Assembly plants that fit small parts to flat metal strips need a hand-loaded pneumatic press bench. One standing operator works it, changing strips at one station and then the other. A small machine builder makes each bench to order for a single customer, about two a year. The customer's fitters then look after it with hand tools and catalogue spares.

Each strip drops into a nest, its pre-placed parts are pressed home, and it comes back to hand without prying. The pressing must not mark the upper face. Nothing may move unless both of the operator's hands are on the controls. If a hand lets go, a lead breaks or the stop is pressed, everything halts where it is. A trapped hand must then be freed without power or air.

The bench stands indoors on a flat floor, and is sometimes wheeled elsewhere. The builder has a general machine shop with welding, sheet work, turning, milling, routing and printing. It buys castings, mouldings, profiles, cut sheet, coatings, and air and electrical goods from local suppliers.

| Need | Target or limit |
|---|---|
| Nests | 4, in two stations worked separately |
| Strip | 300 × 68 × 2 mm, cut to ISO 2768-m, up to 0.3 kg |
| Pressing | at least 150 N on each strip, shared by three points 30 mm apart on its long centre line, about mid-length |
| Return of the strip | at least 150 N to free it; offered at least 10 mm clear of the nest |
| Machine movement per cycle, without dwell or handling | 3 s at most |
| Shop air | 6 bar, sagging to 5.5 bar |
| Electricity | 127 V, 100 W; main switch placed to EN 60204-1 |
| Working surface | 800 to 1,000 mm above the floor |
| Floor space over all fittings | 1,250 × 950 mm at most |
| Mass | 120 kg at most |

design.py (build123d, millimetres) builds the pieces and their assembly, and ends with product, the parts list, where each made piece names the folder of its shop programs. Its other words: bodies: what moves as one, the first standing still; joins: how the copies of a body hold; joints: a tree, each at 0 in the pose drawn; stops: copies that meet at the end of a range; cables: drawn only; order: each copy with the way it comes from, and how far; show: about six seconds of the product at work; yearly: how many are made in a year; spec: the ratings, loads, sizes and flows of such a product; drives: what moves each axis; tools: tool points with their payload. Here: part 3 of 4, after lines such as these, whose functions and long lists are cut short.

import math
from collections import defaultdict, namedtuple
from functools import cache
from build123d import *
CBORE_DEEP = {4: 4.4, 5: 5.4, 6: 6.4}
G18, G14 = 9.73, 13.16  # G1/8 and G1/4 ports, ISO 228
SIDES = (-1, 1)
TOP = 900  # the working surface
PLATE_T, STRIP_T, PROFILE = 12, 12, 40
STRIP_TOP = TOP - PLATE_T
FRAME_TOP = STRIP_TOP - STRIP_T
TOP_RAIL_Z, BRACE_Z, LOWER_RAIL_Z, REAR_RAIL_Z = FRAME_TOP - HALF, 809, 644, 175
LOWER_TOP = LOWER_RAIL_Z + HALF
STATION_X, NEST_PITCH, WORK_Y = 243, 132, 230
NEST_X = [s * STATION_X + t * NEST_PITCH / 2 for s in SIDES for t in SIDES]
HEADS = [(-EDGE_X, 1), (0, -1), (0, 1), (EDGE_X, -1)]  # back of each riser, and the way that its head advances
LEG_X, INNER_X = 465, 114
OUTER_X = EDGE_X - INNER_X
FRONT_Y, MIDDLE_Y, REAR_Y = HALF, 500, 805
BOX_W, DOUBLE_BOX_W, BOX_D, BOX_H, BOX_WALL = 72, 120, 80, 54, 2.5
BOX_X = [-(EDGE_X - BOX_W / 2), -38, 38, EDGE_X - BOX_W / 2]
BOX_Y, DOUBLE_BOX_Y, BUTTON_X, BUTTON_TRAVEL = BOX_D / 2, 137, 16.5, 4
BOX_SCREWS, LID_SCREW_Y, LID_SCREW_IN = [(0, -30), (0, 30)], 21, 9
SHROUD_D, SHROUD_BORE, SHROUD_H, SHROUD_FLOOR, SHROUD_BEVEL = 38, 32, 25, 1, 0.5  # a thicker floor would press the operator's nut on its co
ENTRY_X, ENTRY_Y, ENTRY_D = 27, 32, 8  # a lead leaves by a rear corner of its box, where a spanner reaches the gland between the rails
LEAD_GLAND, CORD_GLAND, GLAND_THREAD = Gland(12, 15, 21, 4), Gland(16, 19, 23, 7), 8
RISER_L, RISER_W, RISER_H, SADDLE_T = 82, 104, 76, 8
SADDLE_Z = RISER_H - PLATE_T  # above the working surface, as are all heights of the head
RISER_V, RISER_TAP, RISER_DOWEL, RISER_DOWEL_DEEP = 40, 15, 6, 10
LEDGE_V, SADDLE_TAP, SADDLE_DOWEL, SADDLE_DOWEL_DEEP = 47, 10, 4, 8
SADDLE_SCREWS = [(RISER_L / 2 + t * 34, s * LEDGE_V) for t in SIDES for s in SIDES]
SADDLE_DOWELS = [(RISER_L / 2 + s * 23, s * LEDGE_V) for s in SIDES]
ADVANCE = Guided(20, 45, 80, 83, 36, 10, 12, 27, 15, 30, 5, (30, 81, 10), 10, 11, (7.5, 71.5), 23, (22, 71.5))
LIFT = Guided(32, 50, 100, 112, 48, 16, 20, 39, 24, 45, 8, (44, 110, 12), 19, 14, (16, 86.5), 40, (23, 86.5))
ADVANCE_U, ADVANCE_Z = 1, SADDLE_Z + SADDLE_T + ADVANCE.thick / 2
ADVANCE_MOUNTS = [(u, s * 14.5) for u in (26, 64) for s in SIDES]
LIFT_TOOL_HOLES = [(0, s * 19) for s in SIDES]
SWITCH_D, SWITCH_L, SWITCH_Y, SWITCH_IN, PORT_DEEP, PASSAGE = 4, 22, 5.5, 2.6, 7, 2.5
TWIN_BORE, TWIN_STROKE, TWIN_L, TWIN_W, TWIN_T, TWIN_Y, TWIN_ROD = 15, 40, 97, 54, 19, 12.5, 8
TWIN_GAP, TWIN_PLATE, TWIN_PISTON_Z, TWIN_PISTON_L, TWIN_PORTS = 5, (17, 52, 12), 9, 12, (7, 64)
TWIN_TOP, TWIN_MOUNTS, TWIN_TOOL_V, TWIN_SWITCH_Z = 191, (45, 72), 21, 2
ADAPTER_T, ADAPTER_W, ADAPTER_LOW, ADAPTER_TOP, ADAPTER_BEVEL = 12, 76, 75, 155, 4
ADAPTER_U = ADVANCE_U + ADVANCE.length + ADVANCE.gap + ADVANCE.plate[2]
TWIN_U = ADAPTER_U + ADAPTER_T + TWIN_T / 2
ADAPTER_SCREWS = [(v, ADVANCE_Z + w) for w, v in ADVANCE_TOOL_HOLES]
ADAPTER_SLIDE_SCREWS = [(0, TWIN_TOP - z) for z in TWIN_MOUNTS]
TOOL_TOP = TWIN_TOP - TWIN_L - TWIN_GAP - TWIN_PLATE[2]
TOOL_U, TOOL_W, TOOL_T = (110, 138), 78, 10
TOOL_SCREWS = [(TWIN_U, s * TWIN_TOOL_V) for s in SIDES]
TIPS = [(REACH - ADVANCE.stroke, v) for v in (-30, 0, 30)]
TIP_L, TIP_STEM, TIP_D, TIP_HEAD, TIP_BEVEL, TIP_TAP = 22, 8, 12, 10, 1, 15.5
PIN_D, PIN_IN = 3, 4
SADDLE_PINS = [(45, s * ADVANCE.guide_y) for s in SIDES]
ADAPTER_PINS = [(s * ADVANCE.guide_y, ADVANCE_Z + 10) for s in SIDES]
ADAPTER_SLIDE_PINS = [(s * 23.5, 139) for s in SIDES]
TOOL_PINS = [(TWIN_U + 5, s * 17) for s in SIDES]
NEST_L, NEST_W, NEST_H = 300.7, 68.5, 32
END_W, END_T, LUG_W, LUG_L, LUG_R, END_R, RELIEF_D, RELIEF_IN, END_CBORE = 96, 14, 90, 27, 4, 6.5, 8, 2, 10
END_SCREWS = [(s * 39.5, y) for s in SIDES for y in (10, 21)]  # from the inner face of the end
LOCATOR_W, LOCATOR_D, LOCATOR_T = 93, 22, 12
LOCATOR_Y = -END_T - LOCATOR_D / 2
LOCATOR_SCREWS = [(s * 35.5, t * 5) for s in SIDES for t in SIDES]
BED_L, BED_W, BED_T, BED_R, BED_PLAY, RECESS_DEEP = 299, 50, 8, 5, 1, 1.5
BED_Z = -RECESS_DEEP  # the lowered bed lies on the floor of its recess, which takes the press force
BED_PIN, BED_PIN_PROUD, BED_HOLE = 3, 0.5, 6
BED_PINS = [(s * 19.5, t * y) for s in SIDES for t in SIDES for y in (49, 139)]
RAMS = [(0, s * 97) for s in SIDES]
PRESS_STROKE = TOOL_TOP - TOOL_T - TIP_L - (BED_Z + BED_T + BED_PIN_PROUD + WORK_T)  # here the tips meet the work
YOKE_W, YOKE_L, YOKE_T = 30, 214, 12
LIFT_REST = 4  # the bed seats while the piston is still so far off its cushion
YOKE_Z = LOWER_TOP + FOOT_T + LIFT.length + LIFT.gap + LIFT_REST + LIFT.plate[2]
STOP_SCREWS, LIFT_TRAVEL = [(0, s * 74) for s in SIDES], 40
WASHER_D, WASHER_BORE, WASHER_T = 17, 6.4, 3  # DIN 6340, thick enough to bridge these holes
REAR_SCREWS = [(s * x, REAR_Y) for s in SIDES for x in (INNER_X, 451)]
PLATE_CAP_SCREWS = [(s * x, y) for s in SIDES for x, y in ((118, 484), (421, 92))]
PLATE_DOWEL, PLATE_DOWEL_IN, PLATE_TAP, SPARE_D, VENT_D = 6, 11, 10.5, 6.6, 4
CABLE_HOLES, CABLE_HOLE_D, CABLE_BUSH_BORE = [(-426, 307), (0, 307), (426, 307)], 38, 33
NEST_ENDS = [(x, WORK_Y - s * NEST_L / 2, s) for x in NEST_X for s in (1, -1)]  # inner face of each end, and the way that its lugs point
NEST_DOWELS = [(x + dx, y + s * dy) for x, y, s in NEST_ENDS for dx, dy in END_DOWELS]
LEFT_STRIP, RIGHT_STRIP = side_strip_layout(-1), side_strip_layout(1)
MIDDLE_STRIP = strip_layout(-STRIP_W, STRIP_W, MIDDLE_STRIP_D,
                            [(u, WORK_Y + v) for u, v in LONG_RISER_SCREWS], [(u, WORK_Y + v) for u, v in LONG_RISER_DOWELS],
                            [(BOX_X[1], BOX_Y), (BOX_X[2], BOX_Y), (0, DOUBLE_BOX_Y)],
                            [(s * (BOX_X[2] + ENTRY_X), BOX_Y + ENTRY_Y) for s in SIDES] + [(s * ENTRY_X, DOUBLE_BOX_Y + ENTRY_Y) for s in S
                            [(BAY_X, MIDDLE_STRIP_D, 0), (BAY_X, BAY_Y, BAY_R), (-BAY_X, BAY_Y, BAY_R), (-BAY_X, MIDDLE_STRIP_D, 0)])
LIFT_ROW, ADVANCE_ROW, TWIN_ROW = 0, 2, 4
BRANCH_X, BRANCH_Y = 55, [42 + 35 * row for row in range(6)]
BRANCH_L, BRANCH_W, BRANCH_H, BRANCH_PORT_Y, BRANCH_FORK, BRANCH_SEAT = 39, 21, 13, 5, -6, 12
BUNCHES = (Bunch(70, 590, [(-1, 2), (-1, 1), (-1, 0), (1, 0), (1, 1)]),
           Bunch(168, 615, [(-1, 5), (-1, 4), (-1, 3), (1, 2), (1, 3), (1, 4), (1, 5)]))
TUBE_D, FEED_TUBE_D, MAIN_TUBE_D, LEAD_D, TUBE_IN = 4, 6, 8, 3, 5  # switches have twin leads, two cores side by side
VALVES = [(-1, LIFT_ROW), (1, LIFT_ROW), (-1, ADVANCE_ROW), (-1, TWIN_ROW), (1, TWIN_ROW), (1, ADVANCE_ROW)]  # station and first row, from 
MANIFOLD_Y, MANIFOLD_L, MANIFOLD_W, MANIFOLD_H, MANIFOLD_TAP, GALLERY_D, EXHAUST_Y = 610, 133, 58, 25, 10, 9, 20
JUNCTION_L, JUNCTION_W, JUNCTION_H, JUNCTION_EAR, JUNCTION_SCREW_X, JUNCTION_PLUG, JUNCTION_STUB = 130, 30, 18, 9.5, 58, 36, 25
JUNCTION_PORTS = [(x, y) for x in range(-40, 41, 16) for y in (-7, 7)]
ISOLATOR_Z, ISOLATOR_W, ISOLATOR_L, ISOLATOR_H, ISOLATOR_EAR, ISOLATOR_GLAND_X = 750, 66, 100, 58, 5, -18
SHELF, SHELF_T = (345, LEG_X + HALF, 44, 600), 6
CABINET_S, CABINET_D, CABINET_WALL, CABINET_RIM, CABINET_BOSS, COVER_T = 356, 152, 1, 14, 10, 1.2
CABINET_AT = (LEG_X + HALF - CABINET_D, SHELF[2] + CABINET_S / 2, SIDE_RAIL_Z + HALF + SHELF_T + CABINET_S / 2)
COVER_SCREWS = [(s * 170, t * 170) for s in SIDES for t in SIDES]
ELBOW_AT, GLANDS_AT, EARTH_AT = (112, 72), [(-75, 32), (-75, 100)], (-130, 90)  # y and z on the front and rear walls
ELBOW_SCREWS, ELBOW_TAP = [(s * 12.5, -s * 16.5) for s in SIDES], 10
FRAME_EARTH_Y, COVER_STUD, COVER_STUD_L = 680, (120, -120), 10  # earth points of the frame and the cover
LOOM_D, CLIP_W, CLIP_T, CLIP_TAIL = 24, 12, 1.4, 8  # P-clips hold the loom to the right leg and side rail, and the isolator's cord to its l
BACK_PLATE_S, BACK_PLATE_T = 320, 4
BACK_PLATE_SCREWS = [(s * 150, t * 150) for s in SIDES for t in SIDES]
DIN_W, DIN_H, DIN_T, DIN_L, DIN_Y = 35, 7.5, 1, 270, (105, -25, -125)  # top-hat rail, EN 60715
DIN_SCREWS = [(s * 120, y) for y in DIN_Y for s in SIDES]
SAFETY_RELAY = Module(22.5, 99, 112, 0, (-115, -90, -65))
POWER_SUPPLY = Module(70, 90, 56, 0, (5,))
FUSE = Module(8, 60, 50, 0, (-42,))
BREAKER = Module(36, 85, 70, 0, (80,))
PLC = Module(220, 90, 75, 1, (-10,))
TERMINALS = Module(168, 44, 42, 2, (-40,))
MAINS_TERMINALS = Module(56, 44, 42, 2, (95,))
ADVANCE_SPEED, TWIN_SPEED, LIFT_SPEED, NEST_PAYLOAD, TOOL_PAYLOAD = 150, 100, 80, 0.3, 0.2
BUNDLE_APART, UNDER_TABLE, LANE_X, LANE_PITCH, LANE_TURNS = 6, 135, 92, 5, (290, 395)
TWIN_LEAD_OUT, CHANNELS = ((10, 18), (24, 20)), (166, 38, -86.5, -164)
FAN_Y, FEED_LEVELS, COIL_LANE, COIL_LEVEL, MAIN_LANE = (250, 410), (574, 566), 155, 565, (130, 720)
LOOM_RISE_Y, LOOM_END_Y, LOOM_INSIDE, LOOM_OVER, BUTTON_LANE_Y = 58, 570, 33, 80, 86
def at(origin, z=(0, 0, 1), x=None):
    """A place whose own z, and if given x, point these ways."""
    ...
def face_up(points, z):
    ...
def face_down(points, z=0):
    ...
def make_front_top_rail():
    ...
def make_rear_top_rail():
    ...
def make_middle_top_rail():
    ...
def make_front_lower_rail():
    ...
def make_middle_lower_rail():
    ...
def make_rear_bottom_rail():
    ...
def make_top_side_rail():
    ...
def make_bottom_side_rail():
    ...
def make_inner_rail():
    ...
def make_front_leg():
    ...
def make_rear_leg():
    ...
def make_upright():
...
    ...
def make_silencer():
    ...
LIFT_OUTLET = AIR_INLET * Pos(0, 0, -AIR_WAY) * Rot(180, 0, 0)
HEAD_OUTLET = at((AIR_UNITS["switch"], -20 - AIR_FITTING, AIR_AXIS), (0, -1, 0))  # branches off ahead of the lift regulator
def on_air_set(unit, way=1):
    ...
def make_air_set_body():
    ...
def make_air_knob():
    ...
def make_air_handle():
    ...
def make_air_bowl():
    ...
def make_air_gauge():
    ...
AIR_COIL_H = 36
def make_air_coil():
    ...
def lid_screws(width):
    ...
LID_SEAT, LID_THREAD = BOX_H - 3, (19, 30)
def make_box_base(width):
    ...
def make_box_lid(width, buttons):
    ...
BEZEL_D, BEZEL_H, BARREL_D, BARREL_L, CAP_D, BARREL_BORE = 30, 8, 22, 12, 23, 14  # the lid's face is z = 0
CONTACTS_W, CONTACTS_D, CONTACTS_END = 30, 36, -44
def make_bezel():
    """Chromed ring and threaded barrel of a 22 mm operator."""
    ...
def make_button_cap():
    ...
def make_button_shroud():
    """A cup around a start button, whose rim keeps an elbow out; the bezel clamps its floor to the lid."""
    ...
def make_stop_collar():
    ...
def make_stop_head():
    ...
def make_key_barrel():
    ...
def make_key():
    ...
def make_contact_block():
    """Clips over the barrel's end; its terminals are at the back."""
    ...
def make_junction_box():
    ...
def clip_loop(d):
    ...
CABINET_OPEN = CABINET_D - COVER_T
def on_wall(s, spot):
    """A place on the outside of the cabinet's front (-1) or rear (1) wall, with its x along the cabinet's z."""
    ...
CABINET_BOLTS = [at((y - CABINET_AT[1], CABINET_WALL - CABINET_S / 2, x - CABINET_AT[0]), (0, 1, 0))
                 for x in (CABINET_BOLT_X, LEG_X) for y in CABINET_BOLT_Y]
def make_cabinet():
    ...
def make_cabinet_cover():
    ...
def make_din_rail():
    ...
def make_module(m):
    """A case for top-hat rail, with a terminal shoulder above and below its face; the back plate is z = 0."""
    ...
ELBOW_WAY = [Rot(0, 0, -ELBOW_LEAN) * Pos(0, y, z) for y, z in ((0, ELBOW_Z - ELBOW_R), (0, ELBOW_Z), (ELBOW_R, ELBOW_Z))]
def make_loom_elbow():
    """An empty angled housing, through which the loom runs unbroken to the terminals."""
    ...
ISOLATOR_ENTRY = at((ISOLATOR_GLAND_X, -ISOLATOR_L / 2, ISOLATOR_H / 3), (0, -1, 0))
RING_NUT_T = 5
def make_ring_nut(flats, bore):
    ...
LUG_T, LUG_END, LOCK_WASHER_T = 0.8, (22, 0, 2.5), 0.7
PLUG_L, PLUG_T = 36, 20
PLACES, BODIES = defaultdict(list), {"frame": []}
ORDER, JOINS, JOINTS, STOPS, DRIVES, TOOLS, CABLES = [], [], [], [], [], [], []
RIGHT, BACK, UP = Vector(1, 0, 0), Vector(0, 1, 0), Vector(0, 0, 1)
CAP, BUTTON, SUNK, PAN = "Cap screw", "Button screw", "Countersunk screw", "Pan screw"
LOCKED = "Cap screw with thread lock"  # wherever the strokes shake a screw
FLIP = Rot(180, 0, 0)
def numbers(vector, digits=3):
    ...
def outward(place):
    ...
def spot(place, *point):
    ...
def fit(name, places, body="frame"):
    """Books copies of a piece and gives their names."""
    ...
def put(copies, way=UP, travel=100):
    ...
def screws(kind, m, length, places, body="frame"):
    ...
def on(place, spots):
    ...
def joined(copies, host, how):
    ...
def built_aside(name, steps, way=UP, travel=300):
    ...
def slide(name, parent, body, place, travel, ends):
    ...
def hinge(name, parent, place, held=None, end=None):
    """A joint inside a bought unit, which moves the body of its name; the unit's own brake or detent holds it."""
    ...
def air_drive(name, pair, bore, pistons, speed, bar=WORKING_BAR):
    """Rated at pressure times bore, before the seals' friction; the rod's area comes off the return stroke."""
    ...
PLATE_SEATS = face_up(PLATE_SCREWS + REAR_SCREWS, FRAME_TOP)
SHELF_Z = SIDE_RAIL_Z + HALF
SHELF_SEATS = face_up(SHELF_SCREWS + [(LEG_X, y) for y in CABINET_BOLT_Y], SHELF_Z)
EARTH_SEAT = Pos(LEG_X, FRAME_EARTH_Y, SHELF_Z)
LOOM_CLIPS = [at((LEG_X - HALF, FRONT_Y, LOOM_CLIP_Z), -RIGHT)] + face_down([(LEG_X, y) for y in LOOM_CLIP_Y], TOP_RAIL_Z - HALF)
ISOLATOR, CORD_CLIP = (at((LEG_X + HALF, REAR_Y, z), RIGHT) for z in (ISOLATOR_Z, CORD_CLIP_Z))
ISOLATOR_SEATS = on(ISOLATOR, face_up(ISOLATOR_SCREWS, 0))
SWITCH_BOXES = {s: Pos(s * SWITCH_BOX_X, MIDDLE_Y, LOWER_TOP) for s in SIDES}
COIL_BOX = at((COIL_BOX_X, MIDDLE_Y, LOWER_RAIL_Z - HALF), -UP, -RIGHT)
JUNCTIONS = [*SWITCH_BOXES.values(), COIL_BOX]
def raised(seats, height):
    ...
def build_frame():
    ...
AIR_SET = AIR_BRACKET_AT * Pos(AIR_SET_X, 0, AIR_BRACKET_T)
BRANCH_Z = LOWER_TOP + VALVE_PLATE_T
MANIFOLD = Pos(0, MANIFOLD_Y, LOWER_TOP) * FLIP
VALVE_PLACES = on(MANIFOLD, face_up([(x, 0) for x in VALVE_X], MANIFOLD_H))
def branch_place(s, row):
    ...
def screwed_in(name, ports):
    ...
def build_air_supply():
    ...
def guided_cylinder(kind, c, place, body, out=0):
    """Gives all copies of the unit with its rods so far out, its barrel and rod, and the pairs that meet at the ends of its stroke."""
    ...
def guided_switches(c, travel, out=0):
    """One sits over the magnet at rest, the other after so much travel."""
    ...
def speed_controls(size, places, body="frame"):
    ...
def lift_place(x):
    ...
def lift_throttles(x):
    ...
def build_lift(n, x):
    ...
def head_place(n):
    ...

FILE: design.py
def build_table():
    """The strips lie loose on the frame until the top plate is on: dowels driven through it line them up, and then its screws clamp them."""
    strip_dowels = []
    for name, layout, riser_name, head in (("Left strip", LEFT_STRIP, "Short riser", 1), ("Middle strip", MIDDLE_STRIP, "Long riser", 3),
                                           ("Right strip", RIGHT_STRIP, "Short riser", 4)):
        base = head_place(head) * Pos(0, 0, -PLATE_T)
        strip, stand = fit(name, [Pos(0, 0, FRAME_TOP)]), fit(riser_name, [base])
        saddle_dowels = both_ways(SADDLE_DOWELS) if layout is MIDDLE_STRIP else SADDLE_DOWELS
        built_aside(name.lower(), [put(stand), put(joined(fit("Dowel 6x20", face_up(layout.dowels, STRIP_TOP - RISER_DOWEL_DEEP)), stand, "press"), -UP),
                                   put(joined(fit("Dowel 4x16", on(base, face_up(saddle_dowels, RISER_H - SADDLE_DOWEL_DEEP))), stand, "press")),
                                   put(strip, -UP), screws(CAP, 6, 25, face_down(layout.riser, FRAME_TOP)),
                                   put(fit("Lead gland", face_down(layout.entries, FRAME_TOP)), -UP)])
        strip_dowels += joined(fit("Dowel 6x20", face_up(layout.plate_dowels, STRIP_TOP - PLATE_DOWEL_IN)), strip, "press")
    ORDER.append(put(fit("Rear spacer", face_up(REAR_SCREWS, FRAME_TOP))))
    plate = fit("Top plate", [Pos(0, 0, STRIP_TOP)])
    built_aside("top plate", [put(plate), put(joined(fit("Dowel 6x20", face_up(NEST_DOWELS, TOP - PLATE_DOWEL_IN)), plate, "press")),
                              put(joined(fit("Cable bush", face_up(CABLE_HOLES, TOP)), plate, "press"))])
    ORDER.extend([put(strip_dowels), screws(CAP, 5, 16, face_up(PLATE_CAP_SCREWS, TOP - CBORE_DEEP[5])),
                  screws(SUNK, 6, 35, raised(PLATE_SEATS, TOP - FRAME_TOP))])
    for n, x in enumerate(NEST_X, 1):
        place, body = Pos(x, WORK_Y, TOP + BED_Z), f"lift {n}"
        yoke_seats = on(Pos(x, WORK_Y, YOKE_Z), face_up(LIFT_TOOL_HOLES, YOKE_T))
        ORDER.extend([put(fit("Yoke washer", yoke_seats, body)), screws(LOCKED, 6, 25, raised(yoke_seats, WASHER_T), body)])
        bed = fit("Bed", [place], body)
        built_aside(f"bed {n}", [put(bed), put(joined(fit("Dowel 3x8", on(place, face_up(BED_PINS, BED_PIN_PROUD)), body), bed, "press"))])
        ORDER.append(screws(LOCKED, 5, 16, on(place, face_up(RAMS, BED_T - CBORE_DEEP[5])), body))
        TOOLS.append({"on": bed[0], "at": numbers(spot(place, 0, 0, BED_T)), "payload_kg": NEST_PAYLOAD})
    ends = [Pos(x, y, TOP) * Rot(0, 0, 90 - 90 * s) for x, y, s in NEST_ENDS]
    locators = [end * Pos(0, LOCATOR_Y) for end in ends]
    ORDER.extend([put(fit("Locator block", locators)),
                  screws(CAP, 4, 16, [p for place in locators for p in on(place, face_up(LOCATOR_SCREWS, LOCATOR_T - CBORE_DEEP[4]))]),
                  put(fit("Nest end", ends)), screws(CAP, 4, 30, [p for place in ends for p in on(place, face_up(END_SCREWS, NEST_H - END_CBORE))])])


def advance_place(n):
    return head_place(n) * Pos(ADVANCE_U, 0, ADVANCE_Z) * Rot(0, 90, 0)


def twin_place(n):
    return head_place(n) * at((TWIN_U, 0, TWIN_TOP), -UP)


def cable_hole(n, dy=0):
    """Where a head's tubes pass the table: the slide's behind the cylinder's."""
    x, y = CABLE_HOLES[n // 2]
    return Vector(x + (BUNDLE_APART * HEADS[n - 1][1] if x == 0 else 0), y + dy, TOP)


def advance_throttles(n):
    ports = [(advance_place(n) * port_face(ADVANCE, ADVANCE.port_y, z)).position for z in ADVANCE.ports]
    hole = cable_hole(n, -BUNDLE_APART)
    return [at(p, UP, (hole.X - p.X, hole.Y - p.Y, 0)) for p in ports]


def twin_throttles(n):
    swivels = (0, 78) if HEADS[n - 1][1] > 0 else (90, 100)  # from the way of advance, upward
    return [head_place(n) * at((TWIN_U, -TWIN_W / 2, TWIN_TOP - z), -BACK) * Rot(0, 0, swivel) for z, swivel in zip(TWIN_PORTS, swivels)]


TWIN_SWITCH_PLACES = [groove * Pos(0, 0, TWIN_SWITCH_Z + travel) for groove, travel in zip(TWIN_GROOVES, (0, PRESS_STROKE))]


def twin_cylinder(place, head, tool):
    def pair(name, z, body):
        return fit(f"Slide {name}", on(place, face_up(TWIN_BORES, z)), body)
    barrel, end_covers, rod_covers = fit("Slide barrel", [place], head), pair("end cover", 0, head), pair("rod cover", 0, head)
    pistons, rods = pair("piston", TWIN_PISTON_Z, tool), pair("piston rod", TWIN_PISTON_Z + TWIN_PISTON_L, tool)
    copies = (barrel + end_covers + rod_covers + pistons + rods + pair("rod seal", TWIN_SEAL_Z, head) + fit("Slide port plug", on(place, TWIN_PLUG_FACES),
                                                                                                            head)
              + pair("magnet", TWIN_PISTON_Z + PISTON_GROOVES[0], tool) + pair("piston seal", TWIN_PISTON_Z + PISTON_GROOVES[1], tool)
              + [copy for name, levels in (("snap ring", TWIN_SNAPS), ("cover ring", TWIN_RINGS)) for z in levels for copy in pair(name, z, head)]
              + fit("Slide end plate", [place * Pos(0, 0, TWIN_L + TWIN_GAP)], tool))
    return copies, barrel + rods[:1], [[pistons[0], end_covers[0]], [pistons[0], rod_covers[0]]]


def pinned(name, place, holes, body="frame"):
    """Presses a plate's pins in on the bench, a pair at a time, and gives the group."""
    plate = fit(name, [place], body)
    pairs = [raised(on(place, pair), -PIN_IN) for pair in holes]
    steps = [put(joined(fit("Dowel 3x8", pair, body), plate, "press"), outward(pair[0]), 15) for pair in pairs]
    ORDER.append({"group": plate[0].lower(), "steps": [put(plate)] + steps})
    return ["@" + plate[0].lower()]


def build_head(n):
    place, head, tool = head_place(n), f"head {n}", f"tool {n}"
    ahead, saddle = outward(advance_place(n)), place * Pos(0, 0, SADDLE_Z)
    adapter, plate = place * at((ADAPTER_U, 0, 0), RIGHT), place * Pos(0, 0, TOOL_TOP - TOOL_T)
    cylinder, pair, ends = guided_cylinder("Advance", ADVANCE, advance_place(n), head)
    twin, twin_pair, twin_ends = twin_cylinder(twin_place(n), head, tool)
    tips = fit("Tip", on(plate, face_up(TIPS, -TIP_L)), tool)
    built_aside(head, [
        put(cylinder), put(joined(fit("Magnet switch", on(advance_place(n), guided_switches(ADVANCE, ADVANCE.stroke))), pair, "clamp"), -ahead),
        put(pinned("Saddle", saddle, [face_up(SADDLE_PINS, SADDLE_T)]), -UP),
        screws(LOCKED, 5, 12, on(saddle, face_down(ADVANCE_MOUNTS, CBORE_DEEP[5]))),
        put(pinned("Adapter", adapter, [face_down(ADAPTER_PINS), face_up(ADAPTER_SLIDE_PINS, ADAPTER_T)], head), ahead),
        screws(LOCKED, 5, 16, on(adapter, face_up(ADAPTER_SCREWS, ADAPTER_T - CBORE_DEEP[5])), head),
        put(twin, ahead), screws(LOCKED, 4, 20, on(adapter, face_down(ADAPTER_SLIDE_SCREWS, CBORE_DEEP[4])), head),
        put(joined(fit("Magnet switch", on(twin_place(n), TWIN_SWITCH_PLACES), head), twin_pair, "clamp")),
        put(pinned("Tool plate", plate, [face_up(TOOL_PINS, TOOL_T)], tool), -UP),
        screws(LOCKED, 4, 16, on(plate, face_down(TOOL_SCREWS, CBORE_DEEP[4])), tool),
        put(tips, -UP), screws(LOCKED, 4, 20, on(plate, face_up(TIPS, TOOL_T - CBORE_DEEP[4])), tool), *speed_controls("Small", twin_throttles(n), head)])
    ORDER.extend([screws(LOCKED, 4, 12, on(saddle, face_up(SADDLE_SCREWS, SADDLE_T - CBORE_DEEP[4])))] + speed_controls("Large", advance_throttles(n)))
    slide(f"advance {n}", "frame", head, advance_place(n), ADVANCE.stroke, ends)
    slide(f"down {n}", head, tool, twin_place(n), TWIN_STROKE, twin_ends)
    air_drive(f"advance {n}", pair, ADVANCE.bore, 1, ADVANCE_SPEED)
    air_drive(f"down {n}", twin_pair, TWIN_BORE, 2, TWIN_SPEED)
    TOOLS.append({"on": tips[1], "at": numbers(spot(plate, *TIPS[1], -TIP_L)), "payload_kg": TOOL_PAYLOAD})


START_BOXES, DOUBLE_BOX = face_up([(x, BOX_Y) for x in BOX_X], STRIP_TOP), Pos(0, DOUBLE_BOX_Y, STRIP_TOP)


def operator(name, place, fixed_name, moving_names, contacts_name):
    """The steps that put a 22 mm operator into its lid; a button has its spring, and the stop its latch, inside."""
    nut, shroud = place * Pos(0, 0, -BOX_WALL - RING_NUT_T), []
    if fixed_name == "Start bezel":  # it stands on the floor of its shroud
        shroud, place = [put(fit("Button shroud", [place]))], place * Pos(0, 0, SHROUD_FLOOR)
    fixed, moving = fit(fixed_name, [place]), [copy for piece in moving_names for copy in fit(piece, [place], name)]
    pair = [moving[0], fixed[0]]
    if name == "key":
        hinge(name, "frame", place * FLIP, pair, 60)
    else:
        slide(name, "frame", name, place * FLIP, BUTTON_TRAVEL, [pair, pair])
        JOINTS[-1]["holds_by"] = pair if name == "stop" else "hand"
    return shroud + [put(fixed + moving), put(fit("Operator nut", [nut]), -UP),
                     put(joined(fit(contacts_name, [place]), fixed, "clamp"), -UP)]


def button_box(kind, width, place, operators):
    ORDER.extend([put(fit(f"{kind} base", [place])), screws(CAP, 4, 10, on(place, face_up(BOX_SCREWS, BOX_WALL)))])
    lid = fit(f"{kind} lid", [place])
    built_aside(lid[0].lower(), [put(lid)] + [step for name, x, *pieces in operators for step in operator(name, place * Pos(x, 0, BOX_H), *pieces)])
    ORDER.append(screws(PAN, 3, 30, on(place, face_up(lid_screws(width), LID_SEAT))))


def build_buttons():
    button_box("Stop box", DOUBLE_BOX_W, DOUBLE_BOX, [("key", -BUTTON_X, "Key switch bezel", ["Key barrel", "Key"], "Key contact block"),
                                                      ("stop", BUTTON_X, "Stop collar", ["Stop mushroom"], "Stop contact block")])
    for n, place in enumerate(START_BOXES, 1):
        button_box("Start box", BOX_W, place, [(f"start {n}", 0, "Start bezel", ["Start button"], "Start contact block")])


CABINET = at(CABINET_AT, RIGHT)
PANEL = CABINET * Pos(0, 0, CABINET_BOSS + BACK_PLATE_T)
ELBOW, EARTH = CABINET * on_wall(-1, ELBOW_AT), CABINET * on_wall(1, EARTH_AT)
GLANDS = [CABINET * on_wall(1, where) for where in GLANDS_AT]  # for the mains cord, and the isolator's
INSIDE = Pos(0, 0, -CABINET_WALL)
COVER = CABINET * Pos(0, 0, CABINET_OPEN)
# Toothed washers bite through paint and anodising. The cabinet's stud has a nut of its own, and the frame's lead lies under a second one.
# Those under the lugs: inside and outside the cabinet, on the frame and in the cover
STUD_NUT = EARTH * Pos(0, 0, LOCK_WASHER_T)
EARTH_WASHERS = [EARTH * INSIDE * FLIP * Rot(0, 0, 180), STUD_NUT * Pos(0, 0, NUT[6][1]) * Rot(0, 0, 90),
                 EARTH_SEAT * Rot(0, 0, -90), COVER * Pos(*COVER_STUD) * FLIP * Rot(0, 0, 180)]
EARTH_LUGS = raised(EARTH_WASHERS, LOCK_WASHER_T)
MODULES = {"Safety relay": SAFETY_RELAY, "Fuse terminal": FUSE, "Power supply": POWER_SUPPLY,
           "Circuit breaker": BREAKER, "PLC": PLC, "Terminal strip": TERMINALS, "Mains terminals": MAINS_TERMINALS}
MAINS_PLUG = at((250, 300, PLUG_T / 2), UP, (-0.5, -1, 0))


def earth_point(k):
    return [put(fit(name, [places[k]]), outward(places[k]), 20) for name, places in (("Lock washer", EARTH_WASHERS), ("Earth lug", EARTH_LUGS))]


def build_cabinet():
    ORDER.extend([put(fit("Shelf", [Pos(0, 0, SHELF_Z)]), RIGHT, 200), screws(CAP, 6, 16, raised(SHELF_SEATS[:2], SHELF_T)),
                  *earth_point(2), screws("Earth stud", 6, 12, raised(EARTH_LUGS[2:3], LUG_T)), put(fit("Cabinet", [CABINET]), RIGHT, 200),
                  screws(BUTTON, 6, 8, on(CABINET, CABINET_BOLTS[:2])), screws(CAP, 6, 18, on(CABINET, CABINET_BOLTS[2:]))])
    plate, rails = fit("Back plate", [CABINET * Pos(0, 0, CABINET_BOSS)]), fit("DIN rail", [PANEL * Pos(0, y) for y in DIN_Y])
    modules = [copy for name, m in MODULES.items() for copy in joined(fit(name, [PANEL * Pos(x, DIN_Y[m.row]) for x in m.places]), rails[m.row:], "clamp")]
    built_aside("panel", [put(plate), put(rails, RIGHT), screws(BUTTON, 4, 6, on(PANEL, face_up(DIN_SCREWS, DIN_T))), put(modules, BACK, 300)], RIGHT)
    dial = ISOLATOR * Pos(0, 0, ISOLATOR_H)
    isolator = fit("Isolator knob", [dial], "isolator") + fit("Isolator plate", [dial]) + fit("Isolator", [ISOLATOR])
    hinge("isolator", "frame", dial, isolator[:2], 90)
    ORDER.extend([
        screws(BUTTON, 6, 10, on(PANEL, face_up(BACK_PLATE_SCREWS, 0))),
        put(fit("Loom elbow", [ELBOW]), -BACK), screws(BUTTON, 4, 8, on(ELBOW * INSIDE, face_down(ELBOW_SCREWS))),
        put(isolator, RIGHT), screws(BUTTON, 5, 16, raised(ISOLATOR_SEATS, ISOLATOR_EAR)),
        *screwed_in("Cord gland", GLANDS + [ISOLATOR * ISOLATOR_ENTRY]), put(fit("Gland nut", [gland * INSIDE * FLIP for gland in GLANDS]), -BACK, 15),
        *earth_point(0), screws("Earth stud", 6, 20, raised(EARTH_LUGS[:1], LUG_T)),
        put(fit("Lock washer", [EARTH]), BACK, 30), put(fit("Nut M6", [STUD_NUT]), BACK, 30),
        *earth_point(1), put(fit("Nut M6", raised(EARTH_LUGS[1:2], LUG_T)), BACK, 20)])
    built_aside("cover", [put(fit("Cabinet cover", [COVER])), *earth_point(3), put(fit("Nut M6", raised(EARTH_LUGS[3:], LUG_T)), -RIGHT, 20)], RIGHT, 100)
    ORDER.extend([screws(BUTTON, 6, 10, on(CABINET, face_up(COVER_SCREWS, CABINET_D))), put(fit("Mains plug", [MAINS_PLUG]))])
    for name, seat in [("Loom clip", seat) for seat in LOOM_CLIPS] + [("Cord clip", CORD_CLIP)]:
        ORDER.extend([put(fit(name, [seat]), outward(seat), 30), screws(BUTTON, 5, 12, raised([seat], 2 * CLIP_T))])


# ---------------------------------------------------------------- tubes and wires

BLUE, WHITE, GREY, BLACK, RED = "#2f86c4 plastic", "white plastic", "grey plastic", "black rubber", "dark red plastic"
BROWN, NEUTRAL, GREEN = "brown plastic", "light blue plastic", "green plastic"
SKY_BLUE = "#1ea6d2 plastic"
TUBE_SEATS, LEAD_SEATS = [(-2.1, 0), (2.1, 0)], [(0, -2.9), (0, 2.9)]  # in a bundle of two tubes and two leads
BUNDLE_D, TRUNK_D, WIRE_D, SWEEP = 8.8, 8, 2.2, 70
# In the loom, as (radius, angle): three trunks, and the leads of the buttons and the air set in the hollows between them
TRUNK_SEATS = [(4.7, 90), (4.7, 210), (4.7, 330)]
BUTTON_SEATS, AIR_LEAD_SEATS = ([(9.6, angle) for angle in angles] for angles in ((123, 150, 177, 243, 270, 297), (16, 44)))
CORD_D, CORD_LEAD_D = CORD_GLAND.cable, LEAD_GLAND.cable
# Corners of the free loop from each slide to its hole, above the working surface, and the legs that carry a tie
LOOPS = {1: ([(-322, 232, 195), (-298, 280, 190), (-334, 316, 164), (-422, 313, 118)], (1, 2)),
         2: ([(-102, 272, 230), (-46, 279, 268), (10, 302, 212), (-7, 313, 130), (-6, 313, 80)], (1, 3)),
         3: ([(165, 240, 224), (156, 300, 216), (92, 334, 176), (10, 315, 132)], (1, 2)),
         4: ([(392, 262, 210), (450, 256, 221), (505, 256, 184), (484, 280, 122), (426, 313, 84)], (1, 2))}

def rounded(corners, sweep=SWEEP):
    """For each leg its heading and the points where its bends end; each bend is as wide as its legs allow, up to the sweep."""
    corners = [Vector(c) for c in corners]
    legs = [b - a for a, b in zip(corners, corners[1:])]
    bends = [0] + [math.tan(math.radians(a.get_angle(b)) / 2) + 0.01 for a, b in zip(legs, legs[1:])] + [0]
    radii = [leg.length / (bends[k] + bends[k + 1]) if len(legs) > 1 else 0 for k, leg in enumerate(legs)]
    cuts = [0] + [bend * min(before, after, sweep) for bend, before, after in zip(bends[1:], radii, radii[1:])] + [0]
    way = []
    for k, leg in enumerate(legs):
        heading, straight = leg.normalized(), leg.length - cuts[k] - cuts[k + 1]
        points = [corners[k] + heading * cuts[k], corners[k + 1] - heading * cuts[k + 1]]
        if straight < 3:
            points = [corners[0] if k == 0 else corners[-1] if k == len(legs) - 1 else (points[0] + points[1]) / 2]
        way.append((heading, points))
    return way


def lay(d, finish, corners, carrier="frame", carried=0, sweep=SWEEP):
    """The first legs may ride on a carrier."""
    through = [[carrier if k < carried else "frame", numbers(p, 2), numbers(heading)]
               for k, (heading, points) in enumerate(rounded(corners, sweep)) for p in points]
    CABLES.append({"d": d, "finish": finish, "through": through})


def beside(corners, a, b):
    """The corners of one cable in a bundle that runs along these."""
    corners = [Vector(c) for c in corners]
    headings = [(q - p).normalized() for p, q in zip(corners, corners[1:])]
    side = headings[0].cross(UP).normalized() if abs(headings[0].Z) < 0.99 else RIGHT
    shift = side * a + side.cross(headings[0]) * b
    shifted = [corners[0] + shift]
    for corner, before, after in zip(corners[1:], headings, headings[1:]):
        mitre = -shift.dot(after) / (1 + before.dot(after))
        shifted.append(corner + shift + before * mitre)
        shift += (before + after) * mitre
    return shifted + [corners[-1] + shift]


def around(corners, radius, angle):
    return beside(corners, radius * math.cos(math.radians(angle)), radius * math.sin(math.radians(angle)))


def twin_lead(corners, *more, **options):
    for s in SIDES:
        lay(LEAD_D / 2, WHITE, beside(corners, s * LEAD_D / 4, 0), *more, **options)


def tied(name, corners, legs, bodies):
    """Ties a bundle in the middle of these legs, and gives its corners with those at the ties."""
    corners = [Vector(c) for c in corners]
    for done, (leg, body) in enumerate(zip(legs, bodies)):
        a, b = corners[leg + done:leg + done + 2]
        heading = (b - a).normalized()
        head = heading.cross(heading.cross(-BACK if abs(heading.Z) > 0.9 else -UP))
        ORDER.append({"put": fit(name, [at((a + b) / 2, heading, head)], body), "in_place": "tied"})
        corners.insert(leg + done + 1, (a + b) / 2)
    return corners


def from_throttle(t, place, straight):
    """From the bottom of the push-in outlet, straight on."""
    return [spot(place, t.outlet_l + run, 0, t.outlet_z) for run in (-TUBE_IN, straight)]


def into_branch(s, row, outer, x):
    """The corner at x before a branch's outlet, and the outlet's mouth and bottom: the front one serves the station's outer cylinder."""
    y, z = BRANCH_Y[row] + (-BRANCH_PORT_Y if outer else BRANCH_PORT_Y), BRANCH_Z + BRANCH_H / 2
    return [Vector(s * x, y, z)] + [Vector(s * (BRANCH_X + BRANCH_L / 2 - depth), y, z) for depth in (0, TUBE_IN)]


def into_box(box, port, straight):
    return [spot(box, *JUNCTION_PORTS[port], JUNCTION_PLUG + run) for run in (straight, 0)]


def into_switch_box(s, k):
    """Ports count from the bench's middle outward."""
    port = k if s > 0 else len(JUNCTION_PORTS) - 1 - k
    corner, end = into_box(SWITCH_BOXES[s], port, 42 + JUNCTION_PORTS[port][1])
    return [Vector(corner.X, MIDDLE_Y - 70, corner.Z), corner, end]


def from_switch(place, forward):
    """Along the groove from one end of a switch, then up through its slot."""
    z, way = (SWITCH_L, 1) if forward else (0, -1)
    return [spot(place, x, 0, z + way * run) for x, run in ((0, 0), (0, 9), (14, 22))]


def down_to_branch(s, row, outer, under):
    """From under a hole in the table to a branch, along a lane beside the valve plate."""
    k = 2 * (len(BRANCH_Y) - 1 - row) + outer
    corner, *end = into_branch(s, row, outer, LANE_X + k * LANE_PITCH)
    if not outer:
        return [Vector(corner.X, LANE_TURNS[0] + k * LANE_PITCH, corner.Z), corner, *end]
    y = LANE_TURNS[1] - k * LANE_PITCH
    return [Vector(under.X - s * 30, y, corner.Z + 15), Vector(corner.X, y, corner.Z), corner, *end]


def run_head(n):
    s, head, outer = SIDES[(n - 1) // 2], f"head {n}", n in (1, 4)
    first_port = 8 if outer else 0
    hole, (loop, ties) = cable_hole(n, BUNDLE_APART), LOOPS[n]
    loop = [Vector(c) + UP * TOP for c in loop]
    way = tied("Cable tie", loop + [hole + UP * 40, hole - UP * UNDER_TABLE], ties, (head, "frame"))
    for port, (place, seat) in enumerate(zip(twin_throttles(n), TUBE_SEATS)):
        corners = beside(way, *seat)
        lay(TUBE_D, BLUE, from_throttle(SMALL_THROTTLE, place, TWIN_LEAD_OUT[n % 2][port]) + corners + down_to_branch(s, TWIN_ROW + port, outer, corners[-1]),
            head, 3 + ties[0])
    for k, (place, seat) in enumerate(zip(on(twin_place(n), TWIN_SWITCH_PLACES), LEAD_SEATS)):
        start = place.position
        groove = [start] + [Vector(start.X, start.Y, TOP + TWIN_TOP + rise) for rise in (0, 14 - 3 * k)]
        twin_lead(groove + beside(way, *seat) + into_switch_box(s, first_port + k), head, 4 + ties[0])
    hole = cable_hole(n, -BUNDLE_APART)
    for port, place in enumerate(advance_throttles(n)):
        x = hole.X + TUBE_SEATS[port if HEADS[n - 1][1] > 0 else 1 - port][0]
        start = from_throttle(BIG_THROTTLE, place, 0)[0]
        under = Vector(x, hole.Y, TOP - UNDER_TABLE)
        lay(TUBE_D, BLUE, [start, Vector(x, hole.Y, start.Z), under] + down_to_branch(s, ADVANCE_ROW + port, outer, under), sweep=24)
    for k, place in enumerate(on(advance_place(n), guided_switches(ADVANCE, ADVANCE.stroke))):
        out, x, y = from_switch(place, k == 0), hole.X + 3 * SIDES[k], hole.Y + 4
        twin_lead(out + [Vector(x, y, out[-1].Z + 3 * k), Vector(x, y, TOP - UNDER_TABLE - 15)] + into_switch_box(s, first_port + 2 + k),
                  sweep=24)


def run_lift(n, x):
    s, outer = SIDES[(n - 1) // 2], n in (1, 4)
    for port, place in enumerate(lift_throttles(x)):
        lay(TUBE_D, BLUE, from_throttle(BIG_THROTTLE, place, 60) + into_branch(s, LIFT_ROW + port, outer, 105))
    for k, place in enumerate(on(lift_place(x), guided_switches(LIFT, LIFT_TRAVEL, LIFT_REST))):
        out = from_switch(place, True)
        twin_lead(out + [Vector(out[-1].X, WORK_Y + 130, 725 + 10 * k)] + into_switch_box(s, 4 + 2 * outer + k))


def run_valves():
    for bunch in BUNCHES:
        step = 360 / len(bunch.branches)
        radius = (FEED_TUBE_D + 0.4) / 2 / math.sin(math.radians(step / 2))
        for k, (s, row) in enumerate(bunch.branches):
            inlet, port = branch_place(s, row) * BRANCH_INLET, row % 2
            way = around([(0, bunch.y, inlet.position.Z), (0, bunch.y, bunch.level), (0, FAN_Y[0], bunch.level)], radius, 90 + (k + 0.5) * step)
            start = [spot(inlet, 0, 0, run) for run in (-TUBE_IN, abs(BRANCH_Y[row] - way[0].Y) / 4)]
            end = spot(VALVE_PLACES[VALVES.index((s, row - port))] * VALVE_OUTLETS[port], 0, 0, FEED_FITTING.high - TUBE_IN)
            lay(FEED_TUBE_D, SKY_BLUE, start + way + [(end.X, y, FEED_LEVELS[port]) for y in (FAN_Y[1], end.Y)] + [end], sweep=3.25 * FEED_TUBE_D)
    for k, valve in enumerate(VALVE_PLACES):
        for side, coil in enumerate(on(valve, COIL_PLACES)):
            start, end = (coil * COIL_GLAND).position, into_box(COIL_BOX, 2 * k + side, 0)[0]
            y = MANIFOLD_Y + SIDES[side] * (COIL_LANE + (len(VALVES) - 1 - k) * LANE_PITCH)
            lay(CORD_LEAD_D, GREY, [start, (start.X, y, start.Z), (end.X, y, COIL_LEVEL), (end.X, end.Y, COIL_LEVEL), end], sweep=18)
    lifts, heads = (spot(port, 0, 0, MAIN_FITTING.high - TUBE_IN) for port in on(MANIFOLD, SUPPLY_PORTS))
    start, corner = (spot(AIR_SET * LIFT_OUTLET, 0, 0, run) for run in (-TUBE_IN, 30))
    lay(MAIN_TUBE_D, BLUE, [start, corner, (corner.X, corner.Y, lifts.Z), (-OUTER_X, lifts.Y, lifts.Z), lifts], sweep=30)
    start, (x, y) = spot(AIR_SET * HEAD_OUTLET, 0, 0, -TUBE_IN), MAIN_LANE
    lay(MAIN_TUBE_D, BLUE, [start, *[(*p, heads.Z) for p in ((start.X, start.Y), (-OUTER_X, y), (x, y), (x, heads.Y))], heads], sweep=40)


def run_loom():
    """Each cable runs unbroken from the terminal strip, out through the elbow and up the right leg; trunks and air leads go on under the side rail."""
    strip, bend = spot(PANEL, TERMINALS.places[0], DIN_Y[TERMINALS.row], TERMINALS.deep), [p.position for p in on(ELBOW, ELBOW_WAY)]
    inside, over = spot(ELBOW, 0, 0, -LOOM_INSIDE), spot(PANEL, 0, 0, LOOM_OVER).X
    low, high = ((seat * clip_loop(LOOM_D)).position for seat in LOOM_CLIPS[:2])
    upright = bend[1] + (bend[2] - bend[1]) * (low.X - bend[1].X) / (bend[2].X - bend[1].X)
    rise = [(over, strip.Y, strip.Z), (over, inside.Y, strip.Z), inside, *bend, upright, *[low + UP * z for z in (-20, -CLIP_W / 2, CLIP_W / 2, 25)],
            (low.X, LOOM_RISE_Y, LOWER_RAIL_Z - 45), (LEG_X, LOOM_RISE_Y, LOWER_TOP), (LEG_X, LOOM_RISE_Y, high.Z)]
    way = tied("Loom tie", rise + [high - BACK * 20, (high.X, LOOM_END_Y, high.Z)], [len(rise) - 2], ["frame"])
    cables = []
    for k, (box, finish, seat) in enumerate(zip(JUNCTIONS, (GREY, GREY, RED), TRUNK_SEATS)):
        *corners, last = around(way, *seat)
        turn, end = last + BACK * 2 * LANE_PITCH * k, spot(box, 0, JUNCTION_STUB, JUNCTION_H / 2)
        cables.append((TRUNK_D, finish, corners + [turn, (end.X, turn.Y, turn.Z), (end.X, turn.Y, end.Z), end]))
    for k, (unit, top, seat) in enumerate(zip(("switch", "dump"), (0, AIR_COIL_H), AIR_LEAD_SEATS), 2 * len(TRUNK_SEATS)):
        *corners, last = around(way, *seat)
        turn, end = last + BACK * LANE_PITCH * k, spot(AIR_SET * on_air_set(unit), 0, 0, top)
        cables.append((CORD_LEAD_D, GREY, corners + [turn, (-STATION_X, turn.Y, turn.Z), (end.X, end.Y, turn.Z), end]))
    # The buttons' leads lie on the braces, under the top rails
    level = (BRACE_Z + TOP_RAIL_Z) / 2
    buttons = [(START_BOXES[3], 0, -1), (START_BOXES[2], 0, 1), (START_BOXES[1], 0, -1), (START_BOXES[0], 0, 1),
               (DOUBLE_BOX, -BUTTON_X, -1), (DOUBLE_BOX, BUTTON_X, 1)]
    for k, ((box, x, s), seat) in enumerate(zip(buttons, BUTTON_SEATS)):
        corners, z, y = around(way, *seat)[:-3], BOX_H + CONTACTS_END / 2, BUTTON_LANE_Y + k * LANE_PITCH
        entry, end = spot(box, s * ENTRY_X, ENTRY_Y, z), spot(box, x + s * 5, CONTACTS_D / 2, z)
        lane = [(OUTER_X + PROFILE, y, level), (entry.X + PROFILE, y, level)] if k else []
        gland = [(entry.X, entry.Y, z) for z in (level, FRAME_TOP - LEAD_GLAND.high)]
        cables.append((CORD_LEAD_D, GREY, corners + [corners[-1] + UP * 30] + lane + gland + [entry, end]))
    pitch = TERMINALS.wide / (len(cables) + 3)
    for k, (d, finish, (first, *corners)) in enumerate(sorted(cables, key=lambda cable: cable[2][0].X), 3):
        y = strip.Y - TERMINALS.wide / 2 + k * pitch
        lay(d, finish, [(strip.X, y, first.Z), (first.X, y, first.Z)] + corners)


def run_cabinet():
    def terminal(m, side, dx=0, copy=0):
        """On top of (1) or under (-1) a module: the wire's end, and its corner in the channel between the rows."""
        x, y, z = m.places[copy] + dx, DIN_Y[m.row], m.deep - 24
        return [spot(PANEL, x, y + side * m.high / 2, z), spot(PANEL, x, CHANNELS[m.row + (side < 0)], z)]

    def wire(d, finish, a, b, via=None):
        sides = [] if via is None else [Vector(p.X, CABINET_AT[1] + via, p.Z) for p in (a[-1], b[-1])]
        lay(d, finish, a + sides + b[::-1], sweep=18)

    # The mains terminals, from the front: four earth blocks, live and neutral from the cord, and both back from the isolator
    blocks = [7 * k - 24.5 for k in range(8)]
    end, gland = terminal(MAINS_TERMINALS, 1, blocks[4])[0], GLANDS[0].position
    lay(CORD_D, BLACK, [MAINS_PLUG.position, spot(MAINS_PLUG, -40, 0, 0), (318, 432, CORD_D / 2),
                        (338, 455, 165), gland + BACK * 60, gland + BACK * CORD_GLAND.high, (gland.X, end.Y, gland.Z), end], sweep=45)
    end = spot(PANEL, MAINS_TERMINALS.places[0] + blocks[6], DIN_Y[MAINS_TERMINALS.row], MAINS_TERMINALS.deep)
    clip, gland = (CORD_CLIP * clip_loop(CORD_D)).position, GLANDS[1].position
    lay(CORD_D, GREY, [spot(ISOLATOR * ISOLATOR_ENTRY, 0, 0, run) for run in (-GLAND_THREAD - 2, 50)]
        + [clip + UP * 150, (clip.X, clip.Y, gland.Z), gland + BACK * 80, (gland.X, end.Y, gland.Z), (gland.X, end.Y, end.Z), end])
    for k, finish, dx in zip(SIDES, (BROWN, NEUTRAL), blocks[6:]):
        wire(WIRE_D, finish, terminal(MAINS_TERMINALS, -1, dx), terminal(BREAKER, 1, 7 * k), 144 + 3 * k)
        wire(WIRE_D, finish, terminal(BREAKER, -1, 7 * k), terminal(POWER_SUPPLY, -1, 21 - 7 * k))
    lugs = [[spot(lug, LUG_END[0] + run, *LUG_END[1:]) for run in (0, 18)] for lug in EARTH_LUGS]
    wire(WIRE_D, GREEN, terminal(MAINS_TERMINALS, -1, blocks[2]), lugs[0])
    lay(WIRE_D, GREEN, lugs[1] + [(LEG_X, SHELF[3], SHELF_Z + 22)] + lugs[2][::-1])
    slack = [(MAINS_TERMINALS.places[0] + blocks[0], CHANNELS[2], 75), (-60, CHANNELS[2], 95), (-60, COVER_STUD[1], 120)]  # lets the cover be laid aside
    lay(WIRE_D, GREEN, terminal(MAINS_TERMINALS, 1, blocks[0]) + [spot(PANEL, *p) for p in slack] + lugs[3][::-1])
    wire(WIRE_D, GREEN, terminal(MAINS_TERMINALS, -1, blocks[1]), terminal(POWER_SUPPLY, -1, 0), 135)
    wire(WIRE_D, RED, terminal(POWER_SUPPLY, 1, -7), terminal(FUSE, 1))
    for k, finish, source in zip((-1, 1), (RED, BLACK), (terminal(FUSE, -1), terminal(POWER_SUPPLY, 1, 7))):
        wire(WIRE_D, finish, source, terminal(TERMINALS, -1, 7 * k - 70), 3 * k - 145)
        wire(WIRE_D, finish, terminal(TERMINALS, 1, 7 * k + 70), terminal(PLC, -1, 7 * k + 63))
    for copy in range(len(SAFETY_RELAY.places)):
        wire(CORD_LEAD_D, GREY, terminal(TERMINALS, 1, 7 * copy - 70), terminal(SAFETY_RELAY, -1, 0, copy), 5 * copy - 172)
    wire(5, GREY, terminal(TERMINALS, 1, -35), terminal(PLC, -1, -10))  # inputs
    wire(5, GREY, terminal(TERMINALS, 1, 14), terminal(PLC, -1, 42))  # outputs
    for copy in (1, 2):  # each two-hand relay feeds its station's group of outputs
        wire(WIRE_D, RED, terminal(SAFETY_RELAY, -1, 7, copy), terminal(PLC, 1, 28 * copy - 91))


build_frame()
build_air_supply()
for n, x in enumerate(NEST_X, 1):
    build_lift(n, x)
build_table()
for n in LOOPS:
    build_head(n)
build_buttons()
build_cabinet()
for n, x in enumerate(NEST_X, 1):
    run_head(n)
    run_lift(n, x)
run_valves()
run_loom()
run_cabinet()

if __name__ == "__main__":
    assembly = Compound(children=[
        *[place * make_front_top_rail() for place in PLACES["Front top rail"]],  # Front top rail
        *[place * make_rear_top_rail() for place in PLACES["Rear top rail"]],  # Rear top rail
        *[place * make_middle_top_rail() for place in PLACES["Middle top rail"]],  # Middle top rail
        *[place * make_front_lower_rail() for place in PLACES["Front lower rail"]],  # Front lower rail
        *[place * make_middle_lower_rail() for place in PLACES["Middle lower rail"]],  # Middle lower rail
        *[place * make_rear_bottom_rail() for place in PLACES["Rear bottom rail"]],  # Rear bottom rail
        *[place * make_top_side_rail() for place in PLACES["Top side rail"]],  # Top side rail
        *[place * make_bottom_side_rail() for place in PLACES["Bottom side rail"]],  # Bottom side rail
        *[place * make_inner_rail() for place in PLACES["Inner rail"]],  # Inner rail
        *[place * make_front_leg() for place in PLACES["Front leg"]],  # Front leg
        *[place * make_rear_leg() for place in PLACES["Rear leg"]],  # Rear leg
        *[place * make_upright() for place in PLACES["Upright"]],  # Upright
        *[place * make_castor_plate() for place in PLACES["Castor plate"]],  # Castor plate
        *[place * make_top_plate() for place in PLACES["Top plate"]],  # Top plate
        *[place * make_left_strip() for place in PLACES["Left strip"]],  # Left strip
        *[place * make_middle_strip() for place in PLACES["Middle strip"]],  # Middle strip
        *[place * make_right_strip() for place in PLACES["Right strip"]],  # Right strip
        *[place * make_rear_spacer() for place in PLACES["Rear spacer"]],  # Rear spacer
        *[place * make_short_riser() for place in PLACES["Short riser"]],  # Short riser
        *[place * make_long_riser() for place in PLACES["Long riser"]],  # Long riser
        *[place * make_saddle() for place in PLACES["Saddle"]],  # Saddle
        *[place * make_adapter() for place in PLACES["Adapter"]],  # Adapter
        *[place * make_tool_plate() for place in PLACES["Tool plate"]],  # Tool plate
        *[place * make_locator_block() for place in PLACES["Locator block"]],  # Locator block
        *[place * make_yoke() for place in PLACES["Yoke"]],  # Yoke
        *[place * make_foot_plate() for place in PLACES["Foot plate"]],  # Foot plate
        *[place * make_nest_end() for place in PLACES["Nest end"]],  # Nest end
        *[place * make_bed() for place in PLACES["Bed"]],  # Bed
        *[place * make_tip() for place in PLACES["Tip"]],  # Tip
        *[place * make_ram() for place in PLACES["Ram"]],  # Ram
        *[place * make_button_shroud() for place in PLACES["Button shroud"]],  # Button shroud
        *[place * make_valve_plate() for place in PLACES["Valve plate"]],  # Valve plate
        *[place * make_shelf() for place in PLACES["Shelf"]],  # Shelf
        *[place * make_air_bracket() for place in PLACES["Air bracket"]],  # Air bracket
        *[place * make_back_plate() for place in PLACES["Back plate"]],  # Back plate
        *[place * make_guided_body(ADVANCE) for place in PLACES["Advance barrel"]],  # Advance barrel
        *[place * make_guided_end_cover(ADVANCE) for place in PLACES["Advance end cover"]],  # Advance end cover
        *[place * make_guided_rod_cover(ADVANCE) for place in PLACES["Advance rod cover"]],  # Advance rod cover
        *[place * make_seal(ADVANCE.bore - 2 * COVER_DEEP, COVER_CORD, COVER_RING) for place in PLACES["Advance cover ring"]],  # Advance cover ring
        *[place * make_snap_ring(ADVANCE.bore) for place in PLACES["Advance snap ring"]],  # Advance snap ring
        *[place * make_ring(ADVANCE.bore - 4, ADVANCE.rod + 1, CUSHION_T) for place in PLACES["Advance cushion"]],  # Advance cushion
        *[place * make_seal(ADVANCE.rod + 2 * (SEAL_DEEP - SEAL_CORD), SEAL_CORD, SEAL_L) for place in PLACES["Advance rod seal"]],  # Advance rod seal
        *[place * make_ring(ADVANCE.bush, ADVANCE.guide + RUNNING, ADVANCE.bush_l) for place in PLACES["Advance guide bush"]],  # Advance guide bush
        *[place * make_port_plug(G18) for place in PLACES["Advance port plug"]],  # Advance port plug
        *[place * make_piston(ADVANCE.bore, ADVANCE.piston_l, ADVANCE.rod) for place in PLACES["Advance piston"]],  # Advance piston
        *[place * make_ring(ADVANCE.bore - 0.6, ADVANCE.bore - 2 * SEAL_DEEP, SEAL_L) for place in PLACES["Advance magnet"]],  # Advance magnet
        *[place * make_seal(ADVANCE.bore - 2 * SEAL_DEEP, SEAL_CORD, SEAL_L) for place in PLACES["Advance piston seal"]],  # Advance piston seal
        *[place * guided_rod(ADVANCE) for place in PLACES["Advance piston rod"]],  # Advance piston rod
        *[place * guide_rod(ADVANCE) for place in PLACES["Advance guide rod"]],  # Advance guide rod
        *[place * make_guided_plate(ADVANCE) for place in PLACES["Advance end plate"]],  # Advance end plate
        *[place * make_guided_body(LIFT) for place in PLACES["Lift barrel"]],  # Lift barrel
        *[place * make_guided_end_cover(LIFT) for place in PLACES["Lift end cover"]],  # Lift end cover
        *[place * make_guided_rod_cover(LIFT) for place in PLACES["Lift rod cover"]],  # Lift rod cover
        *[place * make_seal(LIFT.bore - 2 * COVER_DEEP, COVER_CORD, COVER_RING) for place in PLACES["Lift cover ring"]],  # Lift cover ring
        *[place * make_snap_ring(LIFT.bore) for place in PLACES["Lift snap ring"]],  # Lift snap ring
        *[place * make_ring(LIFT.bore - 4, LIFT.rod + 1, CUSHION_T) for place in PLACES["Lift cushion"]],  # Lift cushion
        *[place * make_seal(LIFT.rod + 2 * (SEAL_DEEP - SEAL_CORD), SEAL_CORD, SEAL_L) for place in PLACES["Lift rod seal"]],  # Lift rod seal
        *[place * make_ring(LIFT.bush, LIFT.guide + RUNNING, LIFT.bush_l) for place in PLACES["Lift guide bush"]],  # Lift guide bush
        *[place * make_port_plug(G18) for place in PLACES["Lift port plug"]],  # Lift port plug
        *[place * make_piston(LIFT.bore, LIFT.piston_l, LIFT.rod) for place in PLACES["Lift piston"]],  # Lift piston
        *[place * make_ring(LIFT.bore - 0.6, LIFT.bore - 2 * SEAL_DEEP, SEAL_L) for place in PLACES["Lift magnet"]],  # Lift magnet
        *[place * make_seal(LIFT.bore - 2 * SEAL_DEEP, SEAL_CORD, SEAL_L) for place in PLACES["Lift piston seal"]],  # Lift piston seal
        *[place * guided_rod(LIFT) for place in PLACES["Lift piston rod"]],  # Lift piston rod
        *[place * guide_rod(LIFT) for place in PLACES["Lift guide rod"]],  # Lift guide rod
        *[place * make_guided_plate(LIFT) for place in PLACES["Lift end plate"]],  # Lift end plate
        *[place * make_twin_body() for place in PLACES["Slide barrel"]],  # Slide barrel
        *[place * make_twin_end_cover() for place in PLACES["Slide end cover"]],  # Slide end cover
        *[place * make_twin_rod_cover() for place in PLACES["Slide rod cover"]],  # Slide rod cover
        *[place * make_seal(TWIN_SEAT - 2 * COVER_DEEP, COVER_CORD, COVER_RING) for place in PLACES["Slide cover ring"]],  # Slide cover ring
        *[place * make_snap_ring(TWIN_SEAT) for place in PLACES["Slide snap ring"]],  # Slide snap ring
        *[place * make_seal(TWIN_ROD + 2 * (SEAL_DEEP - SEAL_CORD), SEAL_CORD, SEAL_L) for place in PLACES["Slide rod seal"]],  # Slide rod seal
        *[place * make_port_plug(5) for place in PLACES["Slide port plug"]],  # Slide port plug
        *[place * make_piston(TWIN_BORE, TWIN_PISTON_L, TWIN_ROD) for place in PLACES["Slide piston"]],  # Slide piston
        *[place * make_ring(TWIN_BORE - 0.6, TWIN_BORE - 2 * SEAL_DEEP, SEAL_L) for place in PLACES["Slide magnet"]],  # Slide magnet
        *[place * make_seal(TWIN_BORE - 2 * SEAL_DEEP, SEAL_CORD, SEAL_L) for place in PLACES["Slide piston seal"]],  # Slide piston seal
        *[place * twin_rod() for place in PLACES["Slide piston rod"]],  # Slide piston rod
        *[place * make_twin_plate() for place in PLACES["Slide end plate"]],  # Slide end plate
        *[place * make_magnet_switch() for place in PLACES["Magnet switch"]],  # Magnet switch
        *[place * make_throttle_stem(BIG_THROTTLE) for place in PLACES["Large speed control stem"]],  # Large speed control stem
        *[place * make_throttle_body(BIG_THROTTLE) for place in PLACES["Large speed control body"]],  # Large speed control body
        *[place * make_throttle_stem(SMALL_THROTTLE) for place in PLACES["Small speed control stem"]],  # Small speed control stem
        *[place * make_throttle_body(SMALL_THROTTLE) for place in PLACES["Small speed control body"]],  # Small speed control body
        *[place * make_valve() for place in PLACES["Solenoid valve"]],  # Solenoid valve
        *[place * make_valve_coil() for place in PLACES["Valve coil"]],  # Valve coil
        *[place * make_manifold() for place in PLACES["Manifold"]],  # Manifold
        *[place * make_silencer() for place in PLACES["Silencer"]],  # Silencer
        *[place * make_push_in(MAIN_FITTING) for place in PLACES["Supply fitting"]],  # Supply fitting
        *[place * make_push_in(FEED_FITTING) for place in PLACES["Outlet fitting"]],  # Outlet fitting
        *[place * make_branch() for place in PLACES["Y branch"]],  # Y branch
        *[place * make_air_set_body() for place in PLACES["Air set body"]],  # Air set body
        *[place * make_air_knob() for place in PLACES["Regulator knob"]],  # Regulator knob
        *[place * make_air_handle() for place in PLACES["Shut-off handle"]],  # Shut-off handle
        *[place * make_air_bowl() for place in PLACES["Filter bowl"]],  # Filter bowl
        *[place * make_air_gauge() for place in PLACES["Pressure gauge"]],  # Pressure gauge
        *[place * make_air_coil() for place in PLACES["Dump valve coil"]],  # Dump valve coil
        *[place * make_cable_bush(CABLE_BUSH_BORE, CABLE_HOLE_D, PLATE_T, 1.5) for place in PLACES["Cable bush"]],  # Cable bush
        *[place * make_castor_head() for place in PLACES["Castor head"]],  # Castor head
        *[place * make_castor_fork() for place in PLACES["Castor fork"]],  # Castor fork
        *[place * make_castor_wheel() for place in PLACES["Castor wheel"]],  # Castor wheel
        *[place * make_box_base(BOX_W) for place in PLACES["Start box base"]],  # Start box base
        *[place * make_box_lid(BOX_W, (0,)) for place in PLACES["Start box lid"]],  # Start box lid
        *[place * make_box_base(DOUBLE_BOX_W) for place in PLACES["Stop box base"]],  # Stop box base
        *[place * make_box_lid(DOUBLE_BOX_W, (-BUTTON_X, BUTTON_X)) for place in PLACES["Stop box lid"]],  # Stop box lid
        *[place * make_bezel() for place in PLACES["Start bezel"]],  # Start bezel
        *[place * make_button_cap() for place in PLACES["Start button"]],  # Start button
        *[place * make_stop_collar() for place in PLACES["Stop collar"]],  # Stop collar
        *[place * make_stop_head() for place in PLACES["Stop mushroom"]],  # Stop mushroom
        *[place * make_bezel() for place in PLACES["Key switch bezel"]],  # Key switch bezel
        *[place * make_key_barrel() for place in PLACES["Key barrel"]],  # Key barrel
        *[place * make_key() for place in PLACES["Key"]],  # Key
        *[place * make_ring_nut(27, BARREL_D) for place in PLACES["Operator nut"]],  # Operator nut
        *[place * make_contact_block() for place in PLACES["Start contact block"]],  # Start contact block
        *[place * make_contact_block() for place in PLACES["Stop contact block"]],  # Stop contact block
        *[place * make_contact_block() for place in PLACES["Key contact block"]],  # Key contact block
        *[place * make_junction_box() for place in PLACES["Distribution box"]],  # Distribution box
        *[place * make_cabinet() for place in PLACES["Cabinet"]],  # Cabinet
        *[place * make_cabinet_cover() for place in PLACES["Cabinet cover"]],  # Cabinet cover
        *[place * make_din_rail() for place in PLACES["DIN rail"]],  # DIN rail
        *[place * make_module(SAFETY_RELAY) for place in PLACES["Safety relay"]],  # Safety relay
        *[place * make_module(POWER_SUPPLY) for place in PLACES["Power supply"]],  # Power supply
        *[place * make_module(BREAKER) for place in PLACES["Circuit breaker"]],  # Circuit breaker
        *[place * make_module(FUSE) for place in PLACES["Fuse terminal"]],  # Fuse terminal
        *[place * make_module(PLC) for place in PLACES["PLC"]],  # PLC
        *[place * make_module(TERMINALS) for place in PLACES["Terminal strip"]],  # Terminal strip
        *[place * make_module(MAINS_TERMINALS) for place in PLACES["Mains terminals"]],  # Mains terminals
        *[place * make_loom_elbow() for place in PLACES["Loom elbow"]],  # Loom elbow
